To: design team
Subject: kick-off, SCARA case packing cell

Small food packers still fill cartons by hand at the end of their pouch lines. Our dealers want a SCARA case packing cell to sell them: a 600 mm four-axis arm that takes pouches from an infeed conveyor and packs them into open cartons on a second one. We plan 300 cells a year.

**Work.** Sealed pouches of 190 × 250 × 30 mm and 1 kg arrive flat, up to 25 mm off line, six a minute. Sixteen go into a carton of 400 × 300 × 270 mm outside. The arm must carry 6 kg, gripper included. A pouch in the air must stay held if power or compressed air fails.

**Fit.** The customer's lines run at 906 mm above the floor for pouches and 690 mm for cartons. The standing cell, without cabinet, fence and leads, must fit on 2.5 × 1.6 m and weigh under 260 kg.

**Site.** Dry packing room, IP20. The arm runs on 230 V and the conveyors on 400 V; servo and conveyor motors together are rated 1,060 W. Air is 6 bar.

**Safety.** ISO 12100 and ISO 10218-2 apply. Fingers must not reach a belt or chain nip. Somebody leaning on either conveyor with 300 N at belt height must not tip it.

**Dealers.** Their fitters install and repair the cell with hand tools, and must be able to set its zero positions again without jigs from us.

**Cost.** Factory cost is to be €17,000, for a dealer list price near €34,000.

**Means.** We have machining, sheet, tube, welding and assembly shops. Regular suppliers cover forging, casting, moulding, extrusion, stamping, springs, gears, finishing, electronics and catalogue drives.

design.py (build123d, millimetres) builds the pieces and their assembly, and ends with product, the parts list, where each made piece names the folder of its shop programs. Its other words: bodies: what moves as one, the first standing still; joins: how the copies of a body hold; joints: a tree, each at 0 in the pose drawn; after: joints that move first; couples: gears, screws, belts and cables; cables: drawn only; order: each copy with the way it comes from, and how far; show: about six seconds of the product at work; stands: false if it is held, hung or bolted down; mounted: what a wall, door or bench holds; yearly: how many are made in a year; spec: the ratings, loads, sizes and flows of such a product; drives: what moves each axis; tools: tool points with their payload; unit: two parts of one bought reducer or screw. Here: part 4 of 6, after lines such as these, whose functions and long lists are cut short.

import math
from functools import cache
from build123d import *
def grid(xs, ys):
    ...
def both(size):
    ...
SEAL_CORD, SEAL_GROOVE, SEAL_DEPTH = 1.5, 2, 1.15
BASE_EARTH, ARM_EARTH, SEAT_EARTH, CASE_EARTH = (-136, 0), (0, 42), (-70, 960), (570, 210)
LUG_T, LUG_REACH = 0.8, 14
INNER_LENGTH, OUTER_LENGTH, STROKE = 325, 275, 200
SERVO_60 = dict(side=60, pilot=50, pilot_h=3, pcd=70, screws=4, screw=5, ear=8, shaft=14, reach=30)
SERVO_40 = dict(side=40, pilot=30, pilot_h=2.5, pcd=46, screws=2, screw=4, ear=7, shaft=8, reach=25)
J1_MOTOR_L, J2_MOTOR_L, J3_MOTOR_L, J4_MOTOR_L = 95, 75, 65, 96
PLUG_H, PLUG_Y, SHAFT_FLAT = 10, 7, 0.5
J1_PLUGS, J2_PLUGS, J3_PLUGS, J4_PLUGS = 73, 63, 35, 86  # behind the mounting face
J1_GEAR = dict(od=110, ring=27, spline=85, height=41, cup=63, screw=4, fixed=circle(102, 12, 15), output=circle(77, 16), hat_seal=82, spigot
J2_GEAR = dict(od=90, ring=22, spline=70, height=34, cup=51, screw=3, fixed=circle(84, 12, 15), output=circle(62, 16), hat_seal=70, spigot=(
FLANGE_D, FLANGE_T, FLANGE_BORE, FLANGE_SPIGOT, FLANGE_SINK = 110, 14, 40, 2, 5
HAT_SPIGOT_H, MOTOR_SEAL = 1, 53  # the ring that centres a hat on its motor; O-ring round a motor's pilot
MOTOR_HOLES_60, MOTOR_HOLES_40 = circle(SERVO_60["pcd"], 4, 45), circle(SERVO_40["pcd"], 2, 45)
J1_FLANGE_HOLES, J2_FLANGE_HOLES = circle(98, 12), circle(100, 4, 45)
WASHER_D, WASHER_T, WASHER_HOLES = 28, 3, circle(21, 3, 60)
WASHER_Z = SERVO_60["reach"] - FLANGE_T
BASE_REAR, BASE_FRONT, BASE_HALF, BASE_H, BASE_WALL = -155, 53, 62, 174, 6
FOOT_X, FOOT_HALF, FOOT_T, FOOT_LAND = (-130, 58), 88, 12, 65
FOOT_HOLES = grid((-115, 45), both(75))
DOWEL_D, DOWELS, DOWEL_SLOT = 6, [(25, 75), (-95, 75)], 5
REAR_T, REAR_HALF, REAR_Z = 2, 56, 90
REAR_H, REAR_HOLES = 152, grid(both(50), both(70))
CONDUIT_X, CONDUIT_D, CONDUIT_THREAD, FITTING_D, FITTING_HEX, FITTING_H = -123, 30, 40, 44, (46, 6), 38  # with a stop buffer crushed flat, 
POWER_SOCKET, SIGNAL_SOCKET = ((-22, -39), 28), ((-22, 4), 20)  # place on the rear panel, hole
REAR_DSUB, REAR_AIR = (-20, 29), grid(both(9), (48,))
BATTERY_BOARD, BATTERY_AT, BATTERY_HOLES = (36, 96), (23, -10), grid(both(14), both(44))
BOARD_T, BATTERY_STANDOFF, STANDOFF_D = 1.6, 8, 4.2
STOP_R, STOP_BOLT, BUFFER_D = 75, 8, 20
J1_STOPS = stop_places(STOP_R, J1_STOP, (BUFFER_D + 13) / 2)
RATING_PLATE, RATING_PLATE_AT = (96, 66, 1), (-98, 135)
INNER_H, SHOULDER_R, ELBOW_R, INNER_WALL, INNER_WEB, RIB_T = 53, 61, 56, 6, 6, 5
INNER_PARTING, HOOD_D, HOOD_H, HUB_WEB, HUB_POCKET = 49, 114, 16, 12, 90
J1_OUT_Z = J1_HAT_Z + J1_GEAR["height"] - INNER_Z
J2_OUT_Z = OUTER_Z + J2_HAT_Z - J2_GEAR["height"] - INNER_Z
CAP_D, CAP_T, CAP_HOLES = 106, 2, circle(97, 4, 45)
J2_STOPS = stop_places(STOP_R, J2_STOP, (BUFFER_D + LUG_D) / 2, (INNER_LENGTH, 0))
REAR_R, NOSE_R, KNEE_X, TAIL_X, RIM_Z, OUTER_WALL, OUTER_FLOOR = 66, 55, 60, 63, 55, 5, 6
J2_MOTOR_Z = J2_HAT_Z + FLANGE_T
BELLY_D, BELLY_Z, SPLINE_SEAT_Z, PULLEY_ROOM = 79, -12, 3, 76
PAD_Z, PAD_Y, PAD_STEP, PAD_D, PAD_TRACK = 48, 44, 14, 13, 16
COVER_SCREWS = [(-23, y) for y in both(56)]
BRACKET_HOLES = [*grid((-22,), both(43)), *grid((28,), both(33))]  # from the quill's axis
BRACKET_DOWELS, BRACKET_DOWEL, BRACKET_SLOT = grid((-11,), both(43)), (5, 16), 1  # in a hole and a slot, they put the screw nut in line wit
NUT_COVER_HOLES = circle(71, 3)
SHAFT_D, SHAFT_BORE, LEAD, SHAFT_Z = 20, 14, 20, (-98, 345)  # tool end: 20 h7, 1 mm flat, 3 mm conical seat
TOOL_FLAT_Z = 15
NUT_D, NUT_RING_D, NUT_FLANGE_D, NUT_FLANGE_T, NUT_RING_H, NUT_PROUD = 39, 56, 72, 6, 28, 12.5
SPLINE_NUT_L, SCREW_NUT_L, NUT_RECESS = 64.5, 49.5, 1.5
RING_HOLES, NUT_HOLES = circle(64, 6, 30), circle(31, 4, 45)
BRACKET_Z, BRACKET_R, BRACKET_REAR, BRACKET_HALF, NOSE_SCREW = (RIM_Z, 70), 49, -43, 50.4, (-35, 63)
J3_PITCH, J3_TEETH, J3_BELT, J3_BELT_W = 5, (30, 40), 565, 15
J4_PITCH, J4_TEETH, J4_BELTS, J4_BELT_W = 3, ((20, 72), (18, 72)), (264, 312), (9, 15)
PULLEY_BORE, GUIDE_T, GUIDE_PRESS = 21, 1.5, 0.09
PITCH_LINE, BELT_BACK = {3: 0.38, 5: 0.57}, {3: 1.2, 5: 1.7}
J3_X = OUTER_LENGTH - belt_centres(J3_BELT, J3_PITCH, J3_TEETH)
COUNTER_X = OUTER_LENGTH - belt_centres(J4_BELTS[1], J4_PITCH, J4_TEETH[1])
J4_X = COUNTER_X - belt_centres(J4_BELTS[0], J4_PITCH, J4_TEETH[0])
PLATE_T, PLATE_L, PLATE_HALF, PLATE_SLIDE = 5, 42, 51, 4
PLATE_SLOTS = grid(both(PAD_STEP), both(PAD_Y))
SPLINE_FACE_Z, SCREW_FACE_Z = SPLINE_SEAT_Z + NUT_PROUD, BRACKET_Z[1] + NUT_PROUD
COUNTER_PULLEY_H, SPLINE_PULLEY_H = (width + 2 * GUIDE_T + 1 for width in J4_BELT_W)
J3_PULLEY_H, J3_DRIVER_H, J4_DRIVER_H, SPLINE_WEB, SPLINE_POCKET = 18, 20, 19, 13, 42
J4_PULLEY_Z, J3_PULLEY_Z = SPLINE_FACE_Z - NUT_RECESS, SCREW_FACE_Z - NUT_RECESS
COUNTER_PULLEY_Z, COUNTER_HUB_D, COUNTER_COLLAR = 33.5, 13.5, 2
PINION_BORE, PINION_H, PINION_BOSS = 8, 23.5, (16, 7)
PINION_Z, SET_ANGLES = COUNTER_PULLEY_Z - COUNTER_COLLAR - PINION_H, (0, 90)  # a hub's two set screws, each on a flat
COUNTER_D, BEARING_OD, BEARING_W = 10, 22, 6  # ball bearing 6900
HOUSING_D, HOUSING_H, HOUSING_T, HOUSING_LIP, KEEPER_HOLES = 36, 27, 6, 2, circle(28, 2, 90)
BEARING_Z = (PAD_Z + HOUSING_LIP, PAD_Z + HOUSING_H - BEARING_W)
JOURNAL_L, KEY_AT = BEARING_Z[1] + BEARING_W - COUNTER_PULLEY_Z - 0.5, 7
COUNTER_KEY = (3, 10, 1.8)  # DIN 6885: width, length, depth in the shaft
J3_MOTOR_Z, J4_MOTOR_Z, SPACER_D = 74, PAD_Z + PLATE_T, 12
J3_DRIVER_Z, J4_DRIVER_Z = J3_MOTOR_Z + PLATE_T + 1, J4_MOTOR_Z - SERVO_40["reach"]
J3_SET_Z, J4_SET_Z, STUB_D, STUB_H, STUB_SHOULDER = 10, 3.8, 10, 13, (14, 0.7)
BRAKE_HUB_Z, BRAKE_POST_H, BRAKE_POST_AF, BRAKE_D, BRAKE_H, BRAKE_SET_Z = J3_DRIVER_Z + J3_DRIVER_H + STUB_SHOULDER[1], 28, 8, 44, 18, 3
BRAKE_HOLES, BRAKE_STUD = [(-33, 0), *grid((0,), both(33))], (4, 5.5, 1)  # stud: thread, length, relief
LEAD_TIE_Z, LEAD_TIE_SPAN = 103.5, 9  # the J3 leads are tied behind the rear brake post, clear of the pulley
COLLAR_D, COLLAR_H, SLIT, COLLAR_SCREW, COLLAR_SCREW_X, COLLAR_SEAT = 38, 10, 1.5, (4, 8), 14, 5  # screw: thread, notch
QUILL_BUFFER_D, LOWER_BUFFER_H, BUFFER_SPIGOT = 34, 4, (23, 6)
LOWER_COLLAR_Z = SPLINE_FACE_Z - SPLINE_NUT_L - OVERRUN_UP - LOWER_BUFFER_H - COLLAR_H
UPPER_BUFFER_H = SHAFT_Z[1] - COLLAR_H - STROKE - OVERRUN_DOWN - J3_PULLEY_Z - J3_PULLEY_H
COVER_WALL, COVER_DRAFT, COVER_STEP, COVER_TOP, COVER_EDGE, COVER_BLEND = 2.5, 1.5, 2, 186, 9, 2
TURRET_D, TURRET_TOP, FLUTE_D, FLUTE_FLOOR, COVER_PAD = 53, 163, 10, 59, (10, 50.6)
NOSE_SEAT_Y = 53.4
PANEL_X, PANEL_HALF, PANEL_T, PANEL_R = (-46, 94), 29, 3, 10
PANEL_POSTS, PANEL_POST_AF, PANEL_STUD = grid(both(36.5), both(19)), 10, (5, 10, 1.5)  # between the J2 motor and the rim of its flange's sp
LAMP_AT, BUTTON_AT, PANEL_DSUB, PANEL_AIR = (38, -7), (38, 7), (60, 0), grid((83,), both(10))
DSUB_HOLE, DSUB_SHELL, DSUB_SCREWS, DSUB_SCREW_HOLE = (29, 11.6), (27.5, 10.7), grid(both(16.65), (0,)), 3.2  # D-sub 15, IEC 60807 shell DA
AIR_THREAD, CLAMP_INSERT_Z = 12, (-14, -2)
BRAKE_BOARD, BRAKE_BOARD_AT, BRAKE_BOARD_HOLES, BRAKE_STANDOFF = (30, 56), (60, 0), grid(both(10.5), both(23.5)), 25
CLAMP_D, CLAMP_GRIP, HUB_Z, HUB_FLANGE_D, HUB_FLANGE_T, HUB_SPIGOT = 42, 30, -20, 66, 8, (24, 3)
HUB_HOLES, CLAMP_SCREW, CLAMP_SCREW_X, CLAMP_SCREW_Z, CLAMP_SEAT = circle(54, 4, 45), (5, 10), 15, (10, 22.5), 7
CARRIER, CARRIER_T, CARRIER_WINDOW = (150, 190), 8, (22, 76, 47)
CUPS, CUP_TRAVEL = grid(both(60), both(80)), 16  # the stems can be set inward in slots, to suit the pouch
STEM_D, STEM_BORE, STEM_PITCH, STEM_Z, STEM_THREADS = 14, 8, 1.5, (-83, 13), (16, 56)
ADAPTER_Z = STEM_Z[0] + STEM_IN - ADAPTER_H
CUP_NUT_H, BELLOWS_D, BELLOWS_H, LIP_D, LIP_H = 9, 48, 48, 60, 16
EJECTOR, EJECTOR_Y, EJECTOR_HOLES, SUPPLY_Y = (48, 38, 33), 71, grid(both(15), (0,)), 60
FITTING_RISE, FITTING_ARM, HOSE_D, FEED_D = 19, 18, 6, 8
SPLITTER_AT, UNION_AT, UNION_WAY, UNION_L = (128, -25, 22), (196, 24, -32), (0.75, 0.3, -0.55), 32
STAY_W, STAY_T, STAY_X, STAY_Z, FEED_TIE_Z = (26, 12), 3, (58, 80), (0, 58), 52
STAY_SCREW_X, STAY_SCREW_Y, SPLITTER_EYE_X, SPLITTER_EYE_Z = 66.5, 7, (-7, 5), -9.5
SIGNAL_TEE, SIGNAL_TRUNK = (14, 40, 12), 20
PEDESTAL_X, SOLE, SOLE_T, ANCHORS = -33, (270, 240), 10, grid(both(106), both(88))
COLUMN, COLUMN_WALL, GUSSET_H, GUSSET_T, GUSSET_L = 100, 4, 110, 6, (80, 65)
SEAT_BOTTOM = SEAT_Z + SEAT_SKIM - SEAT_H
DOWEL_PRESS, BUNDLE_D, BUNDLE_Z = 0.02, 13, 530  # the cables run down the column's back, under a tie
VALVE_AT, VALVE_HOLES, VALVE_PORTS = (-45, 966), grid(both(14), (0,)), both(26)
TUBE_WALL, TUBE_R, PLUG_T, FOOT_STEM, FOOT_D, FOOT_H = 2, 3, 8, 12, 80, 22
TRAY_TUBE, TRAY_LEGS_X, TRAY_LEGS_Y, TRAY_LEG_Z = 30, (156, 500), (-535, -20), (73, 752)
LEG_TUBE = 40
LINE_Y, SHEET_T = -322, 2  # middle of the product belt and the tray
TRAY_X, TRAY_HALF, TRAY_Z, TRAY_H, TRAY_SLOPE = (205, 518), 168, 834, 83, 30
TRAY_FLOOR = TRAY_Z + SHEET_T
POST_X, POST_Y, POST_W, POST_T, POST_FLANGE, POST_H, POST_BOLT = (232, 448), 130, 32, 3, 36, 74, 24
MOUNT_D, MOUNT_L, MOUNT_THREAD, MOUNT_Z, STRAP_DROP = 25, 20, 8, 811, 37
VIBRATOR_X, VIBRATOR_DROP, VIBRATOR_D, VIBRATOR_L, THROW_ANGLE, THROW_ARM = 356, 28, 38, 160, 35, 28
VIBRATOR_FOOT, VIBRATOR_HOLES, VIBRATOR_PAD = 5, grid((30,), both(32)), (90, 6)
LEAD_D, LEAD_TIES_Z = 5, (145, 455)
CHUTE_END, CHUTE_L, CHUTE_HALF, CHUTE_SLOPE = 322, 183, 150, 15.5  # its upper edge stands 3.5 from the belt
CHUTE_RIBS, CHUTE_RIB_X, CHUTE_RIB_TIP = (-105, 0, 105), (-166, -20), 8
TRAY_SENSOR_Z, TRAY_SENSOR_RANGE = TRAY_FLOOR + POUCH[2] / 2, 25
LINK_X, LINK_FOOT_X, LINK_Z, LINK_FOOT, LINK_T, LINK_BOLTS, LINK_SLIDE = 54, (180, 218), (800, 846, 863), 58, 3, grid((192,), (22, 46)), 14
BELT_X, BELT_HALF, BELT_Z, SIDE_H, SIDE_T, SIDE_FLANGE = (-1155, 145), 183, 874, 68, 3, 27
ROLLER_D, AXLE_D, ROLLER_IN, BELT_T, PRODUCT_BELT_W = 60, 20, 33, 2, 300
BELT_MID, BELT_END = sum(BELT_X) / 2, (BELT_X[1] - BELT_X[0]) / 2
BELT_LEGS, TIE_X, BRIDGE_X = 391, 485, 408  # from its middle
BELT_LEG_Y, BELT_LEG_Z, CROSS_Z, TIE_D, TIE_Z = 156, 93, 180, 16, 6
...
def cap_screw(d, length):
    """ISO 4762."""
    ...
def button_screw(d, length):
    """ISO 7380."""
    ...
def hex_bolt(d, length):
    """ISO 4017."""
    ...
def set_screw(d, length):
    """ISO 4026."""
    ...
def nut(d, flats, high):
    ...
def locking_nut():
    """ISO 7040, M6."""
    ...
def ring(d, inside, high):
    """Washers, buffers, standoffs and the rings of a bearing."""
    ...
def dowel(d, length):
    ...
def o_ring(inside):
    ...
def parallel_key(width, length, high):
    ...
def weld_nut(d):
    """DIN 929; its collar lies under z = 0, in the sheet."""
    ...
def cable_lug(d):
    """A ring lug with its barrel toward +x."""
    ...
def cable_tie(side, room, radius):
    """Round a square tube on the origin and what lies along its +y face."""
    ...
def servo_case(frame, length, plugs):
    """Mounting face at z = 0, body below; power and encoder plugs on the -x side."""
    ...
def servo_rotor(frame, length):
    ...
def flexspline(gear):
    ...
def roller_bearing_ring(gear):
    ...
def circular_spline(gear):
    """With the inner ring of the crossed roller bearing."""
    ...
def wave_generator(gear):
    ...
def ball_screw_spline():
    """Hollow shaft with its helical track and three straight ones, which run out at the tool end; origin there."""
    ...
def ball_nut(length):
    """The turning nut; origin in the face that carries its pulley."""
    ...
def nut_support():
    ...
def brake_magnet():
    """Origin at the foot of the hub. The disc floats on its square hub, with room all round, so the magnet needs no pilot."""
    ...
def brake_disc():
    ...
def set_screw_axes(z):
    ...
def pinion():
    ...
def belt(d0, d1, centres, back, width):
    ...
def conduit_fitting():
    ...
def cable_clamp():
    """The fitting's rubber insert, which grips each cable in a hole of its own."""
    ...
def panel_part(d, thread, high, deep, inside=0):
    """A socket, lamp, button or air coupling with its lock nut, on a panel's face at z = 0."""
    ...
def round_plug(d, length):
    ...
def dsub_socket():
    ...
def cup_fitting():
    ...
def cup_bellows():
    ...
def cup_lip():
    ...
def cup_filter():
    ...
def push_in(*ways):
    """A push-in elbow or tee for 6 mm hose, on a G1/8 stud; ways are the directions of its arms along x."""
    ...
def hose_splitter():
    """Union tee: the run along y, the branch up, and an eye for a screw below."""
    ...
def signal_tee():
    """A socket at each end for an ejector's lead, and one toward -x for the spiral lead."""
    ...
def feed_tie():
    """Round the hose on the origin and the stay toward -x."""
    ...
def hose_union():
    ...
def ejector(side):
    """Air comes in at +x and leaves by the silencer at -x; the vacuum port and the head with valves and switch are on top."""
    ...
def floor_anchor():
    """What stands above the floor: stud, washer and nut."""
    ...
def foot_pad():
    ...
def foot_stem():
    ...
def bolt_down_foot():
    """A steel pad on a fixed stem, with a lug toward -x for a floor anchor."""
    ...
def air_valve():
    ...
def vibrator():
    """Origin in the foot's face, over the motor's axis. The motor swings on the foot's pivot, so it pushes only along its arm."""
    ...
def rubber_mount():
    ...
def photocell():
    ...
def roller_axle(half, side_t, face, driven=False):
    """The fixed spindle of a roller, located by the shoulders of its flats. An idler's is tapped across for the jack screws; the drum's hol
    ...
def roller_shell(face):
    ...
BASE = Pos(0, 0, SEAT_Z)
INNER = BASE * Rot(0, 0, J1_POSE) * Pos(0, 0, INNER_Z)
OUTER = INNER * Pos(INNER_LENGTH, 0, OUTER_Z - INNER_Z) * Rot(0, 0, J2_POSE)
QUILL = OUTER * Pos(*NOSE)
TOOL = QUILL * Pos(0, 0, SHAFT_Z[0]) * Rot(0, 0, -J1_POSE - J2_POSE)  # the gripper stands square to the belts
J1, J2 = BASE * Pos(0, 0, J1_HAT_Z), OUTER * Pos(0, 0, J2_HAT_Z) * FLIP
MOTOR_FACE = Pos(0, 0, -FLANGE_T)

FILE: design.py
J3, J4, COUNTER = (OUTER * Pos(x, 0) for x in (J3_X, J4_X, COUNTER_X))
J3_MOTOR, J4_MOTOR = J3 * Pos(0, 0, J3_MOTOR_Z), J4 * Pos(0, 0, J4_MOTOR_Z) * FLIP
J3_PLATE_TOP, BRAKE_TOP = J3_MOTOR_Z + PLATE_T, J3_MOTOR_Z + PLATE_T + BRAKE_POST_H + BRAKE_H
REAR_IN = BASE * REAR_FACE
REAR_OUT = REAR_IN * Pos(0, 0, -REAR_T)
PANEL = OUTER * Pos(0, 0, COVER_TOP - PANEL_T)
BASE_FITTING = BASE * Pos(CONDUIT_X, 0, BASE_H)
CONDUIT_SIDE = Vector(0, 0, 1).cross(OUTER.position - BASE_FITTING.position).normalized()  # square to the conduit's loop
BASE_CLAMP = Location(Plane((BASE_FITTING * Pos(0, 0, sum(CLAMP_INSERT_Z))).position, x_dir=Plane(OUTER).x_dir.rotate(Axis((0, 0, 0), CONDUIT_SIDE), 180), z_dir=(0, 0, -1)))
LEAD_TIE = J3 * Pos(*BRAKE_HOLES[0], LEAD_TIE_Z) * Rot(0, 0, 180)
PLATE_Z = HUB_Z - CARRIER_T
COLLARS = [TOOL * Pos(0, 0, z - SHAFT_Z[0]) for z in (SHAFT_Z[1] - COLLAR_H, LOWER_COLLAR_Z)]
CUP_TOP = ADAPTER_Z - CUP_NUT_H
PORTS = grid((0,), both(CUPS[1][1]))
TOWARD = [TOOL * Pos(x, y, STEM_Z[1]) * Rot(0, 0, 180 * (x > 0)) for x, y in CUPS]  # the stems' elbows face their ejector
TEES = [TOOL * Pos(x, y, HUB_Z + EJECTOR[2]) for x, y in PORTS]
SPLITTER = TOOL * Pos(*SPLITTER_AT)
FEED_TIE, SIGNALS = TOOL * Pos(*SPLITTER_AT[:2], FEED_TIE_Z), TOOL * Pos(*SIGNAL_TEE_AT, HUB_Z)
UNION = TOOL * Location(Plane(UNION_AT, z_dir=UNION_WAY)) * Pos(0, 0, -UNION_L / 2)
TIE, TIE_SPAN = BASE * Pos(CONDUIT_X - 5, -3, 305) * Rot(0, 0, 225), (CONDUIT_D + FEED_D) / 2 + 0.5  # ties the air hose to the conduit
APEX, APEX_WAY, APEX_HOSE = Vector(22, -168, 682), (0.65, -0.76, 0), Vector(-13, -11.1, -22)  # top of the conduit's loop, and the side on which the hose lies
APEX_TIE = BASE * Location(Plane(APEX, x_dir=APEX_HOSE, z_dir=APEX_WAY))
FALL_TIE = BASE * Location(Plane((92, -260, 621), x_dir=(-5, 0, -2), z_dir=(2, -2.6, -5)))
ARM_TIE = OUTER * Pos(0, 0, 250) * Rot(0, 0, 200) * FLIP  # the last tie, over the arm's fitting
PEDESTAL, SEAT = Pos(PEDESTAL_X, 0), Pos(PEDESTAL_X, 0, SEAT_BOTTOM)
TRAY_LEGS = grid(TRAY_LEGS_X, TRAY_LEGS_Y)
RAIL_LEVELS = (TRAY_LEG_Z[0] + TRAY_TUBE / 2, TRAY_LEG_Z[1] - TRAY_TUBE / 2)
VIBRATOR = Pos(VIBRATOR_X, LINE_Y, TRAY_Z - VIBRATOR_PAD[1])
LANE = Location(Plane((0, LINE_Y, TRAY_FLOOR), x_dir=(0, 0, 1), z_dir=(0, 1, 0)))
MOUNTS = [Pos(x, LINE_Y, MOUNT_Z) * out * Pos(0, 0, STRAP_HALF + POST_T / 2) for x in POST_X for out in (UPRIGHT, ALONG_Y)]  # z outward
TRAY_SENSOR = Pos(TRAY_X[1], LINE_Y, TRAY_SENSOR_Z) * ALONG_X
LINK = Pos(0, LINK_Y)
LINE = Pos(BELT_MID, LINE_Y, BELT_Z)
SIDES = [LINE * Rot(0, 0, a) * Pos(0, -BELT_HALF) for a in (0, 180)]
BELT_FEET = grid([BELT_MID + x for x in both(BELT_LEGS)], [LINE_Y + y for y in both(BELT_LEG_Y)])
LEG_CAPS = [side * Pos(x, BELT_HALF - BELT_LEG_Y, -SIDE_H / 2) * FLIP for side in SIDES for x in both(BELT_LEGS)]
DRUM, IDLER = (LINE * Pos(x, 0) * ALONG_Y for x in both(BELT_END - ROLLER_IN))
BRIDGE = LINE * Pos(BRIDGE_X, 0)
SENSOR = BRIDGE * Pos(0, SENSOR_Y, BRIDGE_Z[1])
CASE = Pos(0, CASE_Y)
CASE_FEET = grid(CASE_LEGS_X, [CASE_Y + y for y in both(CASE_LEG_Y)])
PANEL_FEET = [CASE_FEET[k] for k in (2, 4)]
CASE_FACES = [CASE * Pos(0, -CASE_HALF) * UPRIGHT, CASE * Pos(0, CASE_HALF) * UPRIGHT]
CASE_OUT = [Pos(), FLIP]  # turns z out of the near and the far face
CASE_ROLLER, CASE_IDLER = (CASE * Pos(x, 0, CASE_Z) * ALONG_Y for x in (CASE_ROLLER_X, CASE_X[0] + ROLLER_IN))
ROLLER_ENDS = [CASE_ROLLER * end * Pos(0, 0, ROLLER_L / 2) for end in (FLIP, Pos())]
CASE_BEARINGS = [end * Pos(0, 0, CASE_INSIDE - ROLLER_L / 2) * FLIP for end in ROLLER_ENDS]
GEARBOX = CASE * Pos(*GEARBOX_AT, SHELF_Z)
CASING = CASE * Location(Plane((CASE_ROLLER_X, 0, SHELF_Z), x_dir=(0, 0, 1), z_dir=(0, 1, 0)))
GUARD_SEATS = [  # under each screw's head, with the sheet that it grips
    *[(CASE * Pos(x, y, CASE_BED_Z + GUARD_T), GUARD_T + CASE_BED_T) for x, y in GUARD_SCREWS],
    *[(CASING * Pos(x, y, CASING_PATH[0][1] - SHEET_T / 2) * FLIP, 2 * SHEET_T) for x, y in CASING_SCREWS],
    (CASING * Pos(CASING_END_SCREW_Z, CASING_PATH[1][0] + SHEET_T / 2, GUARD_Y) * ALONG_Y, SHEET_T + GUARD_T),
]
CASE_SENSOR = CASE * Pos(CASE_SENSOR_X, CASE_HALF, ROD_Z) * ALONG_Y
RAM_KINDS = (LIGHT_RAM, LIGHT_RAM, HEAVY_RAM)  # clamp, stop and outfeed stop
RAMS_X = (CARTON_X, *(x + (ram["plate"][0] + STOP_FINGER[2]) / 2 for x, ram in zip((CARTON_STOP_X, OUTFEED_STOP_X), RAM_KINDS[1:])))
RAMS = [CASE * Pos(x, ram_y(ram), ROD_Z) * UPRIGHT for x, ram in zip(RAMS_X, RAM_KINDS)]
*RAM_PADS, OUTFEED_PAD = (CASE_FACES[1] * Pos(x, 0, -RAM_PAD_T) for x in RAMS_X)
*LIGHT_RAMS, OUTFEED_BODY = RAMS
RAM_POSE = (RAM_STROKE - CLAMP_SQUEEZE, RAM_STROKE, 0)
CLAMP_RAM, STOP_RAM, OUTFEED_RAM = (at * Pos(0, 0, out) for at, out in zip(RAMS, RAM_POSE))
FINGER_TURN = Rot(0, 0, -90)
PHOTOCELLS = [(SENSOR * Pos(SENSOR_X, 0), SENSOR_PLATE[2]), (CASE_SENSOR, CASE_SIDE_T)]  # with the plate that each is clamped in
EARTHS = {
    "Base": BASE * Pos(*BASE_EARTH, BASE_WALL) * Rot(0, 0, 90),
    "Arm": OUTER * Pos(*ARM_EARTH, J2_MOTOR_Z),
    "Seat": SEAT * SEAT_EARTH_FACE * Rot(0, 0, 90),
    "Belt": SIDES[1] * UPRIGHT * Pos(*BRIDGE_HOLES[1]) * Rot(0, 0, -90),
    "Case": CASE * Pos(*CASE_EARTH, SHELF_Z) * Rot(0, 0, 180),
}
GEAR_SHAFT = GEARBOX * Pos(0, 0, GEARBOX_OUT_Z) * ALONG_Y * Rot(0, 0, 180 / SPROCKET_TEETH)  # turned into the chain
DRIVE_SEATS = [GEAR_SHAFT * Pos(0, 0, DRIVE_Y - GEARBOX_AT[1]), CASE_ROLLER * Pos(0, 0, DRIVE_Y)]
KEY_PLACE = Pos(DRIVE_D / 2 - DRIVE_KEY[2], 0, JOURNAL_SEAT / 2 + 1) * ALONG_X
CHAIN = Pos(DRIVE_SEATS[0].position) * ALONG_Y * Pos(0, 0, SPROCKET_Z[0] + SPROCKET_T / 2) * Rot(0, 0, -CHAIN_RISE)
NIP_GUARDS = [CASE * Pos(CASE_X[0] + ROLLER_IN, y, CASE_Z) * UPRIGHT for y in (-NIP_GUARD_Y, NIP_GUARD_Y + NIP_GUARD[2])]
NIP_GUARDS += [CASE * Pos(CASE_ROLLER_X, -NIP_GUARD_Y - NIP_GUARD[2], CASE_Z) * Rot(0, 0, 180) * UPRIGHT]
GUARD_PANEL = CASE * Pos(0, -CASE_INSIDE) * UPRIGHT
TAKE_UPS = [side * UPRIGHT * Rot(0, 0, a) * Pos(BELT_END, 0) for side in SIDES for a in (0, 180)]
TAKE_UPS += [face * Pos(CASE_X[0], CASE_Z) * out * Rot(0, 0, 180) for face, out in zip(CASE_FACES, CASE_OUT)]
JACKED, DRUM_ENDS = [TAKE_UPS[k] for k in (0, 3, 4, 5)], TAKE_UPS[1:3]
TAKE_UP_SEATS = [at * Pos(x, y, TAKE_UP_T) for at in TAKE_UPS for x, y in TAKE_UP_HOLES]
LINK_SEATS = [LINK * Pos(x, LINK_T, z) * ALONG_Y for x, z in LINK_HOLES]
TAKE_UP_SEATS = [at for at in TAKE_UP_SEATS if all((at.position - link.position).length > 2 * LINK_T for link in LINK_SEATS)]
GUIDES = [CASE * Pos(0, y, ROD_Z) * turn for y, turn in zip(both(CARTON[1] / 2 + RAIL_PLAY), (ALONG_Y, UPRIGHT))]  # z toward the carton
POSTS = grid(RAIL_POSTS_X, [CASE_Y + y for y in both(CASE_HALF + RAIL_POST[1] / 2)])
CARRIER_Z = -RAIL_FACE - RAIL_BACK - RAIL_CARRIER[2]
PAD_FEET, BOLTED_FEET = TRAY_LEGS + BELT_FEET[2:] + CASE_FEET[2:4], BELT_FEET[:2] + CASE_FEET[:2] + CASE_FEET[4:]
BOLT_DOWNS = [Pos(x, y) * Rot(0, 0, a) for (x, y), a in zip(BOLTED_FEET, (0, 0, 90, -90, 90, -90))]  # the carton conveyor's lugs point outward, where a drill has room
FEET = PAD_FEET + BOLTED_FEET
FOOT_PLATE_Z = [(TRAY_LEG_Z[0] if at in TRAY_LEGS else BELT_LEG_Z if at in BELT_FEET else CASE_LEG_Z[0]) - PLUG_T for at in FEET]
BRACE = Pos(BRACE_X, 0)
TIE_SEATS = [at * Pos(x, 0, TIE_Z) * UPRIGHT for at in SIDES for x in both(TIE_X)]
BRACE_SEAT = TIE_SEATS.pop(2) * Pos(0, 0, BRACE_T)


def each(frame, places, z, piece, turn=Pos()):
    """Copies of a piece on a pattern in a frame."""
    return [frame * Pos(x, y, z) * turn * piece for x, y in places]


if __name__ == "__main__":
    wave_washer_top, thin_nut, stem_nut_h = WASHER_Z + WASHER_T, nut(STEM_D, 21, 7), 7
    stop_buffer, collar_ring = ring(BUFFER_D, 12.6, 8), ring(13, HOSE_D + 0.2, 3)
    air_coupling, m12_nut = panel_part(14, AIR_THREAD, 10, 12, 4.2), nut(AIR_THREAD, 14, 4)
    conduit_nut, jack = nut(CONDUIT_THREAD, 46, 6), hex_bolt(6, JACK_L)
    conduit_tie = belt(CONDUIT_D + 1, FEED_D + 1, TIE_SPAN, 1.3, 4.8)
    assembly = Compound(children=[
        # ---- pedestal
        PEDESTAL * make_sole_plate(),  # Sole plate-1
        PEDESTAL * Pos(0, 0, SOLE_T) * make_column(),  # Column-1
        *[PEDESTAL * Rot(0, 0, a) * Pos(COLUMN / 2, GUSSET_T / 2, SOLE_T) * UPRIGHT * make_long_gusset() for a in (0, 180)],  # Long gusset
        *[PEDESTAL * Rot(0, 0, a) * Pos(COLUMN / 2, GUSSET_T / 2, SOLE_T) * UPRIGHT * make_short_gusset() for a in (90, 270)],  # Short gusset
        SEAT * make_robot_seat(),  # Robot seat-1
        *each(PEDESTAL, ANCHORS, 0, floor_anchor()),  # Floor anchor
        *each(BASE, DOWELS, -7, dowel(DOWEL_D, 16)),  # Base dowel
        SEAT * VALVE_FACE * air_valve(),  # Air valve-1
        *each(SEAT * VALVE_FACE, VALVE_HOLES, 18, cap_screw(4, 25)),  # Valve screw
        PEDESTAL * Pos(0, 0, BUNDLE_Z) * cable_tie(COLUMN, BUNDLE_D, 2 * COLUMN_WALL),  # Column tie-1
        # ---- earth points
        EARTHS["Base"] * cable_lug(4),  # Base earth lug-1
        EARTHS["Base"] * Pos(0, 0, LUG_T) * cap_screw(4, 6),  # Base earth screw-1
        EARTHS["Arm"] * cable_lug(4),  # Arm earth lug-1
        EARTHS["Arm"] * Pos(0, 0, LUG_T) * cap_screw(4, 8),  # Arm earth screw-1
        *[EARTHS[frame] * cable_lug(6) for frame in ("Seat", "Belt", "Case")],  # Frame earth lug
        *[EARTHS[frame] * Pos(0, 0, LUG_T) * hex_bolt(6, 10) for frame in ("Seat", "Belt", "Case")],  # Frame earth bolt
        EARTHS["Case"] * Pos(0, 0, -TROUGH_T) * FLIP * weld_nut(6),  # Shelf weld nut-1
        # ---- base and shoulder
        BASE * make_base(),  # Base-1

        *each(BASE, FOOT_HOLES, FOOT_T, cap_screw(8, 20)),  # Base bolt
        BASE * Pos(RATING_PLATE_AT[0], -BASE_HALF, RATING_PLATE_AT[1]) * UPRIGHT * make_rating_plate(),  # Rating plate-1
        *each(BASE, J1_STOPS, BASE_H, cap_screw(STOP_BOLT, 12)),  # J1 stop bolt
        *each(BASE, J1_STOPS, BASE_H, stop_buffer),  # J1 stop buffer
        J1 * MOTOR_FACE * make_j1_flange(),  # J1 motor flange-1
        *each(J1, J1_FLANGE_HOLES, -FLANGE_SINK, cap_screw(4, 16)),  # J1 flange screw
        J1 * MOTOR_FACE * servo_case(SERVO_60, J1_MOTOR_L, J1_PLUGS),  # J1 motor-1
        J1 * MOTOR_FACE * servo_rotor(SERVO_60, J1_MOTOR_L),  # J1 rotor-1
        *each(J1 * MOTOR_FACE, MOTOR_HOLES_60, -SERVO_60["ear"], cap_screw(5, 16), FLIP),  # J1 motor screw
        J1 * MOTOR_FACE * Pos(0, 0, SEAL_DEPTH - SEAL_CORD / 2) * o_ring(MOTOR_SEAL),  # J1 motor O-ring-1
        J1 * wave_generator(J1_GEAR),  # J1 wave generator-1
        J1 * Pos(0, 0, WASHER_Z) * make_wave_washer(),  # J1 wave washer-1
        J1 * Pos(0, 0, wave_washer_top) * cap_screw(4, 12),  # J1 shaft screw-1
        *each(J1, WASHER_HOLES, wave_washer_top, cap_screw(3, 10)),  # J1 washer screw
        J1 * Pos(0, 0, SEAL_CORD / 2 - SEAL_DEPTH) * o_ring(J1_GEAR["hat_seal"]),  # J1 flange O-ring-1
        J1 * flexspline(J1_GEAR),  # J1 flexspline-1
        J1 * roller_bearing_ring(J1_GEAR),  # J1 crossed roller ring-1
        J1 * circular_spline(J1_GEAR),  # J1 circular spline-1
        *each(J1, J1_GEAR["fixed"], J1_GEAR["ring"], cap_screw(4, 35)),  # J1 reducer screw
        BASE_FITTING * Rot(0, 0, 30) * conduit_fitting(),  # Base conduit fitting-1
        BASE_CLAMP * cable_clamp(),  # Base cable clamp-1
        BASE * Pos(CONDUIT_X, 0, BASE_H - BASE_WALL - 6) * Rot(0, 0, 30) * conduit_nut,  # Base conduit nut-1
        TIE * conduit_tie,  # Cable tie-1
        APEX_TIE * conduit_tie,  # Loop tie-1
        FALL_TIE * conduit_tie,  # Loop tie-2
        ARM_TIE * conduit_tie,  # Arm tie-1
        # ---- rear panel
        REAR_OUT * make_rear_panel(),  # Rear panel-1
        *each(REAR_OUT, REAR_HOLES, 0, button_screw(4, 10), FLIP),  # Rear panel screw
        REAR_OUT * Pos(*POWER_SOCKET[0]) * FLIP * panel_part(34, POWER_SOCKET[1], 10, 18),  # Power socket-1
        REAR_IN * Pos(*POWER_SOCKET[0]) * nut(POWER_SOCKET[1], 32, 5),  # Power socket nut-1
        REAR_OUT * Pos(*POWER_SOCKET[0], -3) * FLIP * round_plug(34, 36),  # Power plug-1
        REAR_OUT * Pos(*SIGNAL_SOCKET[0]) * FLIP * panel_part(25, SIGNAL_SOCKET[1], 10, 18),  # Signal socket-1
        REAR_IN * Pos(*SIGNAL_SOCKET[0]) * nut(SIGNAL_SOCKET[1], 24, 5),  # Signal socket nut-1
        REAR_OUT * Pos(*SIGNAL_SOCKET[0], -3) * FLIP * round_plug(25, 34),  # Signal plug-1
        REAR_OUT * Pos(*REAR_DSUB) * FLIP * dsub_socket(),  # Base user socket-1
        *each(REAR_IN * Pos(*REAR_DSUB), DSUB_SCREWS, 0, nut(3, 5.5, 2.4), Rot(0, 0, 30)),  # Base user socket nut
        *each(REAR_OUT, REAR_AIR, 0, air_coupling, FLIP),  # Base air coupling
        *each(REAR_IN, REAR_AIR, 0, m12_nut, Rot(0, 0, 30)),  # Base air nut
        *each(REAR_OUT * Pos(*BATTERY_AT), BATTERY_HOLES, 0, ring(STANDOFF_D, 3, BATTERY_STANDOFF)),  # Battery standoff
        REAR_OUT * Pos(*BATTERY_AT, BATTERY_STANDOFF) * make_battery_board(),  # Battery board-1
        *each(REAR_OUT * Pos(*BATTERY_AT), BATTERY_HOLES, BATTERY_STANDOFF + BOARD_T, cap_screw(3, 8)),  # Battery board screw
        # ---- inner arm
        INNER * make_inner_arm(),  # Inner arm-1
        INNER * Pos(0, 0, J1_OUT_Z + SEAL_DEPTH - SEAL_CORD / 2) * o_ring(J1_GEAR["seal"]),  # J1 output O-ring-1
        *each(J1, J1_GEAR["output"], J1_GEAR["height"] + HUB_WEB, cap_screw(4, 20)),  # J1 output screw
        INNER * Pos(0, 0, INNER_H - CAP_T) * make_arm_cap(),  # Shoulder cap-1
        *each(INNER, CAP_HOLES, INNER_H, button_screw(3, 8)),  # Shoulder cap screw
        INNER * Pos(STOP_R, 0) * FLIP * cap_screw(STOP_BOLT, 12),  # Inner arm stop bolt-1
        *each(INNER, J2_STOPS, INNER_H, cap_screw(STOP_BOLT, 12)),  # J2 stop bolt
        *each(INNER, J2_STOPS, INNER_H, stop_buffer),  # J2 stop buffer
        INNER * Pos(*ELBOW, J2_OUT_Z - SEAL_DEPTH + SEAL_CORD / 2) * o_ring(J2_GEAR["seal"]),  # J2 output O-ring-1
        INNER * Pos(*ELBOW, J2_OUT_Z + J2_GEAR["height"]) * FLIP * circular_spline(J2_GEAR),  # J2 circular spline-1
        *each(INNER * Pos(*ELBOW), J2_GEAR["output"], J2_OUT_Z - HUB_WEB, cap_screw(3, 20), FLIP),  # J2 output screw
        INNER * Pos(*ELBOW) * make_arm_cap(),  # Elbow cap-1
        *each(INNER * Pos(*ELBOW), CAP_HOLES, 0, button_screw(3, 8), FLIP),  # Elbow cap screw
        # ---- outer arm and elbow
        OUTER * make_outer_arm(),  # Outer arm-1
        OUTER * ZERO_PLACE * make_zero_plate(),  # Zero mark plate-1
        J2 * MOTOR_FACE * make_j2_flange(),  # J2 motor flange-1
        *each(OUTER, J2_FLANGE_HOLES, J2_MOTOR_Z, cap_screw(5, 20)),  # J2 flange screw
        J2 * MOTOR_FACE * servo_case(SERVO_60, J2_MOTOR_L, J2_PLUGS),  # J2 motor-1
        J2 * MOTOR_FACE * servo_rotor(SERVO_60, J2_MOTOR_L),  # J2 rotor-1
        *each(J2 * MOTOR_FACE, MOTOR_HOLES_60, -SERVO_60["ear"], cap_screw(5, 16), FLIP),  # J2 motor screw
        J2 * MOTOR_FACE * Pos(0, 0, SEAL_DEPTH - SEAL_CORD / 2) * o_ring(MOTOR_SEAL),  # J2 motor O-ring-1
        J2 * wave_generator(J2_GEAR),  # J2 wave generator-1
        J2 * Pos(0, 0, WASHER_Z) * make_wave_washer(),  # J2 wave washer-1
        J2 * Pos(0, 0, wave_washer_top) * cap_screw(4, 12),  # J2 shaft screw-1
        *each(J2, WASHER_HOLES, wave_washer_top, cap_screw(3, 10)),  # J2 washer screw
        J2 * Pos(0, 0, SEAL_CORD / 2 - SEAL_DEPTH) * o_ring(J2_GEAR["hat_seal"]),  # J2 flange O-ring-1
        J2 * flexspline(J2_GEAR),  # J2 flexspline-1
        J2 * roller_bearing_ring(J2_GEAR),  # J2 crossed roller ring-1
        *each(J2, J2_GEAR["fixed"], J2_GEAR["ring"], cap_screw(3, 30)),  # J2 reducer screw
        # ---- roll drive
        QUILL * Pos(0, 0, SPLINE_FACE_Z) * nut_support(),  # Spline nut bearing-1
        QUILL * Pos(0, 0, SPLINE_FACE_Z) * ball_nut(SPLINE_NUT_L),  # Spline nut-1
        *each(QUILL, RING_HOLES, SPLINE_SEAT_Z + NUT_FLANGE_T, cap_screw(4, 16)),  # Spline bearing screw
        QUILL * Pos(0, 0, J4_PULLEY_Z) * make_spline_pulley(),  # Spline pulley-1
        *[QUILL * Pos(0, 0, J4_PULLEY_Z + z) * make_j4_belt_flange() for z in (0, SPLINE_PULLEY_H - GUIDE_T)],  # Spline pulley flange
        *each(QUILL, NUT_HOLES, J4_PULLEY_Z + SPLINE_WEB, cap_screw(4, 20)),  # Spline pulley screw
        COUNTER * Pos(0, 0, PAD_Z) * make_bearing_housing(),  # Bearing housing-1
        *each(COUNTER, PLATE_SLOTS, PAD_Z + HOUSING_T, cap_screw(5, 16)),  # Housing screw
        *[COUNTER * Pos(0, 0, z) * ring(BEARING_OD, 15.4, BEARING_W) for z in BEARING_Z],  # Bearing outer ring
        *[COUNTER * Pos(0, 0, z) * ring(13.8, COUNTER_D, BEARING_W) for z in BEARING_Z],  # Bearing inner ring
        COUNTER * Pos(0, 0, BEARING_Z[0] + BEARING_W) * make_outer_sleeve(),  # Outer sleeve-1
        COUNTER * Pos(0, 0, BEARING_Z[0] + BEARING_W) * make_inner_sleeve(),  # Inner sleeve-1
        *each(COUNTER, KEEPER_HOLES, PAD_Z + HOUSING_H, button_screw(4, 8)),  # Bearing keeper screw
        COUNTER * Pos(0, 0, COUNTER_PULLEY_Z) * make_countershaft(),  # Countershaft-1
        COUNTER * Pos(0, 0, PINION_Z) * pinion(),  # Pinion-1
        *[COUNTER * at * Pos(0, 0, PINION_BORE / 2 - SHAFT_FLAT + 5) * set_screw(4, 5) for at in set_screw_axes(PINION_Z + PINION_BOSS[1] / 2)],  # Pinion set screw
        COUNTER * Pos(COUNTER_D / 2 - COUNTER_KEY[2], 0, COUNTER_PULLEY_Z + KEY_AT) * ALONG_X * parallel_key(*COUNTER_KEY[:2], COUNTER_KEY[0]),  # Countershaft key-1
        COUNTER * Pos(0, 0, COUNTER_PULLEY_Z) * make_counter_pulley(),  # Counter pulley-1
        *[COUNTER * Pos(0, 0, COUNTER_PULLEY_Z + z) * make_j4_belt_flange() for z in (0, COUNTER_PULLEY_H - GUIDE_T)],  # Counter pulley flange
        COUNTER * Pos(0, 0, COUNTER_PULLEY_Z + COUNTER_PULLEY_H) * make_pulley_spacer(),  # Pulley spacer-1
        COUNTER * Pos(0, 0, PAD_Z + HOUSING_H) * ring(12, 4.3, 1),  # Countershaft washer-1
        COUNTER * Pos(0, 0, PAD_Z + HOUSING_H + 1) * cap_screw(4, 10),  # Countershaft screw-1
        J4 * Pos(0, 0, J4_MOTOR_Z) * FLIP * make_j4_plate(),  # J4 motor plate-1
        *each(J4, PLATE_SLOTS, J4_MOTOR_Z, cap_screw(5, 16)),  # J4 plate screw
        J4_MOTOR * servo_case(SERVO_40, J4_MOTOR_L, J4_PLUGS),  # J4 motor-1
        J4_MOTOR * servo_rotor(SERVO_40, J4_MOTOR_L),  # J4 rotor-1
        *each(J4_MOTOR, MOTOR_HOLES_40, -SERVO_40["ear"], cap_screw(4, 12), FLIP),  # J4 motor screw
        J4 * Pos(0, 0, J4_DRIVER_Z) * make_j4_motor_pulley(),  # J4 motor pulley-1
        J4 * Pos(SERVO_40["shaft"] / 2 - SHAFT_FLAT + 5, 0, J4_DRIVER_Z + J4_SET_Z) * ALONG_X * set_screw(4, 5),  # J4 set screw-1
        J4 * Pos(0, 0, COUNTER_PULLEY_Z + COUNTER_PULLEY_H / 2) * belt(*J4_OD[0], COUNTER_X - J4_X, BELT_BACK[J4_PITCH], J4_BELT_W[0]),  # J4 motor belt-1
        COUNTER * Pos(0, 0, J4_PULLEY_Z + SPLINE_PULLEY_H / 2) * belt(*J4_OD[1], OUTER_LENGTH - COUNTER_X, BELT_BACK[J4_PITCH], J4_BELT_W[1]),  # J4 spline belt-1
        # ---- lift drive
        QUILL * Pos(0, 0, RIM_Z) * make_nut_bracket(),  # Nut bracket-1
        *each(QUILL, BRACKET_DOWELS, BRACKET_DOWEL_Z, dowel(*BRACKET_DOWEL)),  # Bracket dowel
        *each(QUILL, BRACKET_HOLES, BRACKET_Z[1], cap_screw(5, 25)),  # Bracket screw
        QUILL * Pos(0, 0, SCREW_FACE_Z) * nut_support(),  # Screw nut bearing-1
        QUILL * Pos(0, 0, SCREW_FACE_Z) * ball_nut(SCREW_NUT_L),  # Screw nut-1
        *each(QUILL, RING_HOLES, BRACKET_Z[1] + NUT_FLANGE_T, cap_screw(4, 16)),  # Nut bearing screw
        QUILL * Pos(0, 0, J3_PULLEY_Z) * make_screw_pulley(),  # Screw pulley-1
        *each(QUILL, NUT_HOLES, J3_PULLEY_Z + J3_PULLEY_H - PULLEY_SINK, cap_screw(4, 20)),  # Screw pulley screw
        QUILL * Pos(0, 0, J3_PULLEY_Z + J3_PULLEY_H) * ring(QUILL_BUFFER_D, BUFFER_SPIGOT[0] - 0.5, UPPER_BUFFER_H),  # Upper buffer-1
        *each(J3, PLATE_SLOTS, PAD_Z, make_plate_spacer()),  # Plate spacer
        J3_MOTOR * make_j3_plate(),  # J3 motor plate-1
        *each(J3, PLATE_SLOTS, J3_PLATE_TOP, cap_screw(5, 40)),  # J3 plate screw
        J3_MOTOR * servo_case(SERVO_40, J3_MOTOR_L, J3_PLUGS),  # J3 motor-1
        J3_MOTOR * servo_rotor(SERVO_40, J3_MOTOR_L),  # J3 rotor-1
        *each(J3_MOTOR, MOTOR_HOLES_40, -SERVO_40["ear"], cap_screw(4, 12), FLIP),  # J3 motor screw
        J3 * Pos(0, 0, J3_DRIVER_Z) * make_j3_motor_pulley(),  # J3 motor pulley-1
        *[J3 * Pos(0, 0, J3_DRIVER_Z + z) * make_j3_belt_flange() for z in (0, J3_DRIVER_H - GUIDE_T)],  # J3 pulley flange
        J3 * Pos(SERVO_40["shaft"] / 2 - SHAFT_FLAT + 16, 0, J3_DRIVER_Z + J3_SET_Z) * ALONG_X * set_screw(4, 16),  # J3 set screw-1
        J3 * Pos(0, 0, J3_DRIVER_Z + J3_DRIVER_H / 2) * belt(*J3_OD, OUTER_LENGTH - J3_X, BELT_BACK[J3_PITCH], J3_BELT_W),  # J3 belt-1
        *each(J3, BRAKE_HOLES, J3_PLATE_TOP, make_brake_post()),  # Brake post
        J3 * Pos(0, 0, BRAKE_HUB_Z) * brake_magnet(),  # J3 brake-1
        J3 * Pos(0, 0, BRAKE_HUB_Z) * brake_disc(),  # J3 brake disc-1
        *[J3 * at * Pos(0, 0, STUB_D / 2 - SHAFT_FLAT + 5) * set_screw(4, 5) for at in set_screw_axes(BRAKE_HUB_Z + BRAKE_SET_Z)],  # Brake set screw
        *each(J3, BRAKE_HOLES, BRAKE_TOP, cap_screw(4, 25)),  # Brake screw
        LEAD_TIE * belt(9.3, 10.6, LEAD_TIE_SPAN, 1.1, 3.6),  # Lead tie-1
        # ---- user panel and covers
        *each(OUTER, PANEL_POSTS, J2_MOTOR_Z, make_panel_post()),  # Panel post
        PANEL * make_user_panel(),  # User panel-1
        *each(PANEL, PANEL_POSTS, PANEL_T, button_screw(4, 10)),  # Panel screw
        PANEL * Pos(0, 0, PANEL_T) * conduit_fitting(),  # Arm conduit fitting-1
        PANEL * Pos(0, 0, PANEL_T) * cable_clamp(),  # Arm cable clamp-1
        PANEL * Pos(0, 0, -6) * conduit_nut,  # Arm conduit nut-1
        PANEL * Pos(*LAMP_AT, PANEL_T) * panel_part(13, 8, 12, 16),  # Lamp-1
        PANEL * Pos(*BUTTON_AT, PANEL_T) * panel_part(11, 8, 8, 16),  # Brake button-1
        *each(PANEL, [LAMP_AT, BUTTON_AT], -3, nut(8, 10, 3)),  # Panel nut
        PANEL * Pos(*PANEL_DSUB, PANEL_T) * Rot(0, 0, 90) * dsub_socket(),  # Arm user socket-1
        *each(PANEL * Pos(*PANEL_DSUB) * Rot(0, 0, 90), DSUB_SCREWS, -2.4, nut(3, 5.5, 2.4), Rot(0, 0, 30)),  # Arm user socket nut
        *each(PANEL, PANEL_AIR, PANEL_T, air_coupling),  # Arm air coupling
        *each(PANEL, PANEL_AIR, -4, m12_nut),  # Arm air nut
        *each(PANEL * Pos(*BRAKE_BOARD_AT), BRAKE_BOARD_HOLES, PANEL_T, ring(STANDOFF_D, 3, BRAKE_STANDOFF), FLIP),  # Brake board standoff
        PANEL * Pos(*BRAKE_BOARD_AT, PANEL_T - BRAKE_STANDOFF) * FLIP * make_brake_board(),  # Brake board-1
        *each(PANEL * Pos(*BRAKE_BOARD_AT), BRAKE_BOARD_HOLES, PANEL_T - BRAKE_STANDOFF - BOARD_T, cap_screw(3, 8), FLIP),  # Brake board screw
        OUTER * make_cover(),  # Cover-1
        *each(OUTER, COVER_SCREWS, FLUTE_FLOOR, cap_screw(4, 12)),  # Cover screw
        *[QUILL * Pos(NOSE_SCREW[0], y, NOSE_SCREW[1]) * turn * button_screw(4, 10) for y, turn in zip(both(NOSE_SEAT_Y), (UPRIGHT, ALONG_Y))],  # Nose screw
        QUILL * make_nut_cover(),  # Lower nut cover-1
        *each(QUILL, NUT_COVER_HOLES, BELLY_Z - COVER_WALL, cap_screw(3, 8), FLIP),  # Nut cover screw
        # ---- quill and gripper
        TOOL * ball_screw_spline(),  # Ball screw spline-1
        *[at * make_stop_collar() for at in COLLARS],  # Stop collar
        *[at * Pos(COLLAR_SCREW_X, COLLAR_SEAT, COLLAR_H / 2) * ALONG_Y * cap_screw(4, 12) for at in COLLARS],  # Collar screw
        COLLARS[1] * Pos(0, 0, COLLAR_H) * ring(QUILL_BUFFER_D, SHAFT_D - 0.5, LOWER_BUFFER_H),  # Lower buffer-1
        TOOL * make_gripper_hub(),  # Gripper hub-1
        *[TOOL * Pos(CLAMP_SCREW_X, CLAMP_SEAT, z) * ALONG_Y * cap_screw(5, 16) for z in CLAMP_SCREW_Z],  # Hub clamp screw
        TOOL * Pos(1 - SHAFT_D / 2 - 12, 0, TOOL_FLAT_Z) * Rot(0, -90, 0) * set_screw(4, 12),  # Hub set screw-1
        TOOL * Pos(0, 0, PLATE_Z) * make_gripper_plate(),  # Gripper plate-1
        *each(TOOL, HUB_HOLES, PLATE_Z, cap_screw(5, 16), FLIP),  # Gripper plate screw
        *each(TOOL, CUPS, STEM_Z[0], make_cup_stem()),  # Cup stem
        *each(TOOL, CUPS, HUB_Z, thin_nut),  # Upper stem nut
        *each(TOOL, CUPS, PLATE_Z - stem_nut_h, thin_nut),  # Lower stem nut
        *each(TOOL, CUPS, ADAPTER_Z, make_cup_adapter()),  # Cup adapter
        *each(TOOL, CUPS, ADAPTER_Z, cup_fitting()),  # Cup fitting
        *each(TOOL, CUPS, CUP_TOP, cup_bellows()),  # Cup bellows
        *each(TOOL, CUPS, CUP_TOP - BELLOWS_H, cup_lip()),  # Cup lip
        *each(TOOL, CUPS, CUP_TOP - BELLOWS_H, cup_filter()),  # Cup filter
        *[at * push_in(1) for at in TOWARD],  # Hose elbow
        *[at * Pos(FITTING_ARM, 0, FITTING_RISE) * ALONG_X * collar_ring for at in TOWARD],  # Elbow release ring
        TOOL * Pos(0, -EJECTOR_Y, HUB_Z) * ejector(-1),  # Front ejector-1
        TOOL * Pos(0, EJECTOR_Y, HUB_Z) * ejector(1),  # Rear ejector-1
        *each(TOOL, EJECTOR_SCREWS, PLATE_Z, cap_screw(4, 16), FLIP),  # Ejector screw
        TOOL * Pos(EJECTOR[0] / 2 + 14, -SUPPLY_Y, HUB_Z + EJECTOR[2] / 2) * ALONG_X * collar_ring,  # Front release ring-1
        TOOL * Pos(EJECTOR[0] / 2 + 14, SUPPLY_Y, HUB_Z + EJECTOR[2] / 2) * ALONG_X * collar_ring,  # Rear release ring-1
        *[at * push_in(1, -1) for at in TEES],  # Hose tee
        *[at * Rot(0, 0, a) * Pos(FITTING_ARM, 0, FITTING_RISE) * ALONG_X * collar_ring for at in TEES for a in (0, 180)],  # Tee release ring
        SPLITTER * hose_splitter(),  # Supply tee-1
        TOOL * Pos(0, SPLITTER_AT[1]) * Rot(0, 0, -90) * make_hose_stay(),  # Hose stay-1
        *each(TOOL, STAY_SCREWS, HUB_Z + STAY_T, cap_screw(4, 10)),  # Stay screw
        SPLITTER * Pos(SPLITTER_EYE_X[1], 0, SPLITTER_EYE_Z) * ALONG_X * cap_screw(4, 16),  # Supply tee screw-1
        FEED_TIE * feed_tie(),  # Feed tie-1
        SIGNALS * signal_tee(),  # Signal tee-1
        SIGNALS * Pos(0, 0, SIGNAL_TEE[2]) * cap_screw(4, 20),  # Signal tee screw-1
        *[SPLITTER * turn * Pos(0, 0, FITTING_ARM) * collar_ring for turn in (UPRIGHT, ALONG_Y)],  # Supply release ring
        SPLITTER * Pos(0, 0, FITTING_ARM) * ring(13, FEED_D + 0.2, 3),  # Feed release ring-1
        UNION * hose_union(),  # Hose union-1
        *[UNION * Pos(0, 0, z) * collar_ring for z in (-3, UNION_L)],  # Union release ring

        # ---- feet of the three frames
        *each(Pos(), PAD_FEET, 0, foot_pad()),  # Foot pad
        *each(Pos(), PAD_FEET, 0, foot_stem()),  # Foot stem
        *[at * bolt_down_foot() for at in BOLT_DOWNS],  # Bolt-down foot
        *[at * Pos(-FOOT_LUG[1], 0) * floor_anchor() for at in BOLT_DOWNS],  # Floor anchor
        *[Pos(x, y, z - 10.8) * nut(FOOT_STEM, 18, 10.8) for (x, y), z in zip(FEET, FOOT_PLATE_Z)],  # Foot nut
        *each(Pos(), TRAY_LEGS, TRAY_LEG_Z[0] - PLUG_T, make_small_foot_plate()),  # Tray foot plate
        *each(Pos(), BELT_FEET, BELT_LEG_Z - PLUG_T, make_large_foot_plate()),  # Belt foot plate
        *each(Pos(), CASE_FEET, CASE_LEG_Z[0] - PLUG_T, make_large_foot_plate()),  # Case foot plate
        # ---- tray station
        *each(Pos(), TRAY_LEGS, TRAY_LEG_Z[0], make_tray_leg()),  # Tray leg
        *[Pos(TRAY_LEGS_X[0] + TRAY_TUBE / 2, y, z) * ALONG_X * make_tray_end_rail() for z in RAIL_LEVELS for y in TRAY_LEGS_Y],  # Tray end rail
        *[Pos(x, TRAY_LEGS_Y[0] + TRAY_TUBE / 2, z) * ALONG_Y * make_tray_side_rail() for z in RAIL_LEVELS for x in TRAY_LEGS_X],  # Tray side rail
        Pos(*TRAY_MID, TRAY_LEG_Z[1]) * make_deck(),  # Deck-1
        *[Pos(x, LINE_Y, DECK_TOP) * Rot(0, 0, a) * Pos(0, -POST_Y) * make_tray_post() for x in POST_X for a in (0, 180)],  # Tray post
        *each(Pos(), POST_BOLTS, DECK_TOP + POST_T, hex_bolt(6, 16)),  # Post bolt
        *each(Pos(), POST_BOLTS, TRAY_LEG_Z[1], locking_nut(), FLIP),  # Post nut
        Pos(TRAY_X[0], LINE_Y, TRAY_Z) * make_tray(),  # Tray-1
        Location(Plane((TRAY_X[1], LINE_Y, TRAY_Z), x_dir=(0, 1, 0), z_dir=(1, 0, 0))) * make_tray_end(),  # Tray end-1
        Pos(CHUTE_END, LINE_Y, TRAY_FLOOR) * Rot(0, CHUTE_SLOPE, 0) * make_chute(),  # Chute-1
        *each(Pos(CHUTE_END, LINE_Y + SHEET_T / 2), grid((0,), CHUTE_RIBS), TRAY_FLOOR, make_chute_rib(), UPRIGHT),  # Chute rib
        LANE * make_near_tray_guide(),  # Near tray guide-1
        LANE * make_far_tray_guide(),  # Far tray guide-1
        *each(Pos(), grid(POST_X, (LINE_Y,)), TRAY_Z, make_tray_strap()),  # Tray strap
        *[at * rubber_mount() for at in MOUNTS],  # Tray mount
        *[at * Pos(0, 0, MOUNT_L + POST_T) * button_screw(6, 10) for at in MOUNTS],  # Post screw
        *[at * Pos(0, 0, -POST_T) * FLIP * hex_bolt(6, 10) for at in MOUNTS],  # Strap bolt
        VIBRATOR * make_vibrator_pad(),  # Vibrator pad-1
        VIBRATOR * vibrator(),  # Tray vibrator-1
        *each(VIBRATOR, VIBRATOR_HOLES, -VIBRATOR_FOOT, cap_screw(5, 10), FLIP),  # Vibrator screw
        TRAY_SENSOR * Pos(0, 0, -PHOTOCELL_Z[0]) * photocell(),  # Tray photocell-1
        TRAY_SENSOR * Pos(0, 0, SHEET_T) * nut(SENSOR_D, 24, 4),  # Photocell seat-1
        TRAY_SENSOR * Pos(0, 0, SHEET_T + 4) * nut(SENSOR_D, 24, 4),  # Tray photocell nut-1
        *[Pos(*TRAY_LEGS[1], z) * cable_tie(TRAY_TUBE, LEAD_D, TUBE_R) for z in LEAD_TIES_Z],  # Leg tie
        LINK * make_tray_link(),  # Tray link-1
        *each(LINK, LINK_BOLTS, DECK_TOP + LINK_T, hex_bolt(6, 16)),  # Link bolt
        *each(LINK, LINK_BOLTS, TRAY_LEG_Z[1], locking_nut(), FLIP),  # Link nut
        *[at * hex_bolt(6, 25) for at in LINK_SEATS],  # Link take-up bolt
        # ---- product conveyor
        *each(Pos(), BELT_FEET, BELT_LEG_Z, make_belt_leg()),  # Belt leg
        *[Pos(BELT_MID + x, LINE_Y - BELT_LEG_Y + LEG_TUBE / 2, CROSS_Z) * ALONG_Y * make_belt_cross_tube() for x in both(BELT_LEGS)],  # Belt cross tube
        *[at * make_leg_cap() for at in LEG_CAPS],  # Leg cap
        *[bolt for at in LEG_CAPS for bolt in each(at, LEG_CAP_HOLES, LEG_CAP_T, hex_bolt(6, 16))],  # Leg bolt
        *[at * make_belt_side() for at in SIDES],  # Belt side
        *[part for at in SIDES for part in each(at, SIDE_LEG_HOLES, SIDE_T - SIDE_H / 2, weld_nut(6))],  # Leg weld nut
        *[part for at in SIDES for part in each(at * UPRIGHT, BRIDGE_HOLES, -SIDE_T, weld_nut(6), FLIP)],  # Bridge weld nut
        LINE * Pos(0, 0, ROLLER_D / 2) * make_belt_bed(),  # Belt bed-1
        *each(LINE, grid(both(TIE_X), (-TIE_L / 2,)), TIE_Z, make_tie_rod(), ALONG_Y),  # Tie rod
        *[at * hex_bolt(8, 16) for at in TIE_SEATS],  # Tie bolt
        BRACE * make_belt_brace(),  # Belt brace-1
        BRACE_SEAT * hex_bolt(8, 20),  # Brace tie bolt-1
        *each(BRACE * UPRIGHT, BRACE_BOLTS, COLUMN / 2 + BRACE_T, hex_bolt(8, 12)),  # Brace bolt
        *[at * Pos(0, WELD_GAP / 2, -BELT_NIP_IN) * make_belt_nip_guard() for at in TAKE_UPS[:4]],  # Belt nip guard
        DRUM * roller_axle(BELT_HALF, SIDE_T, PRODUCT_BELT_W + 10, driven=True),  # Drum motor axle-1
        DRUM * roller_shell(PRODUCT_BELT_W + 10),  # Drum motor shell-1
        IDLER * roller_axle(BELT_HALF, SIDE_T, PRODUCT_BELT_W + 10),  # Belt idler axle-1
        IDLER * roller_shell(PRODUCT_BELT_W + 10),  # Belt idler-1
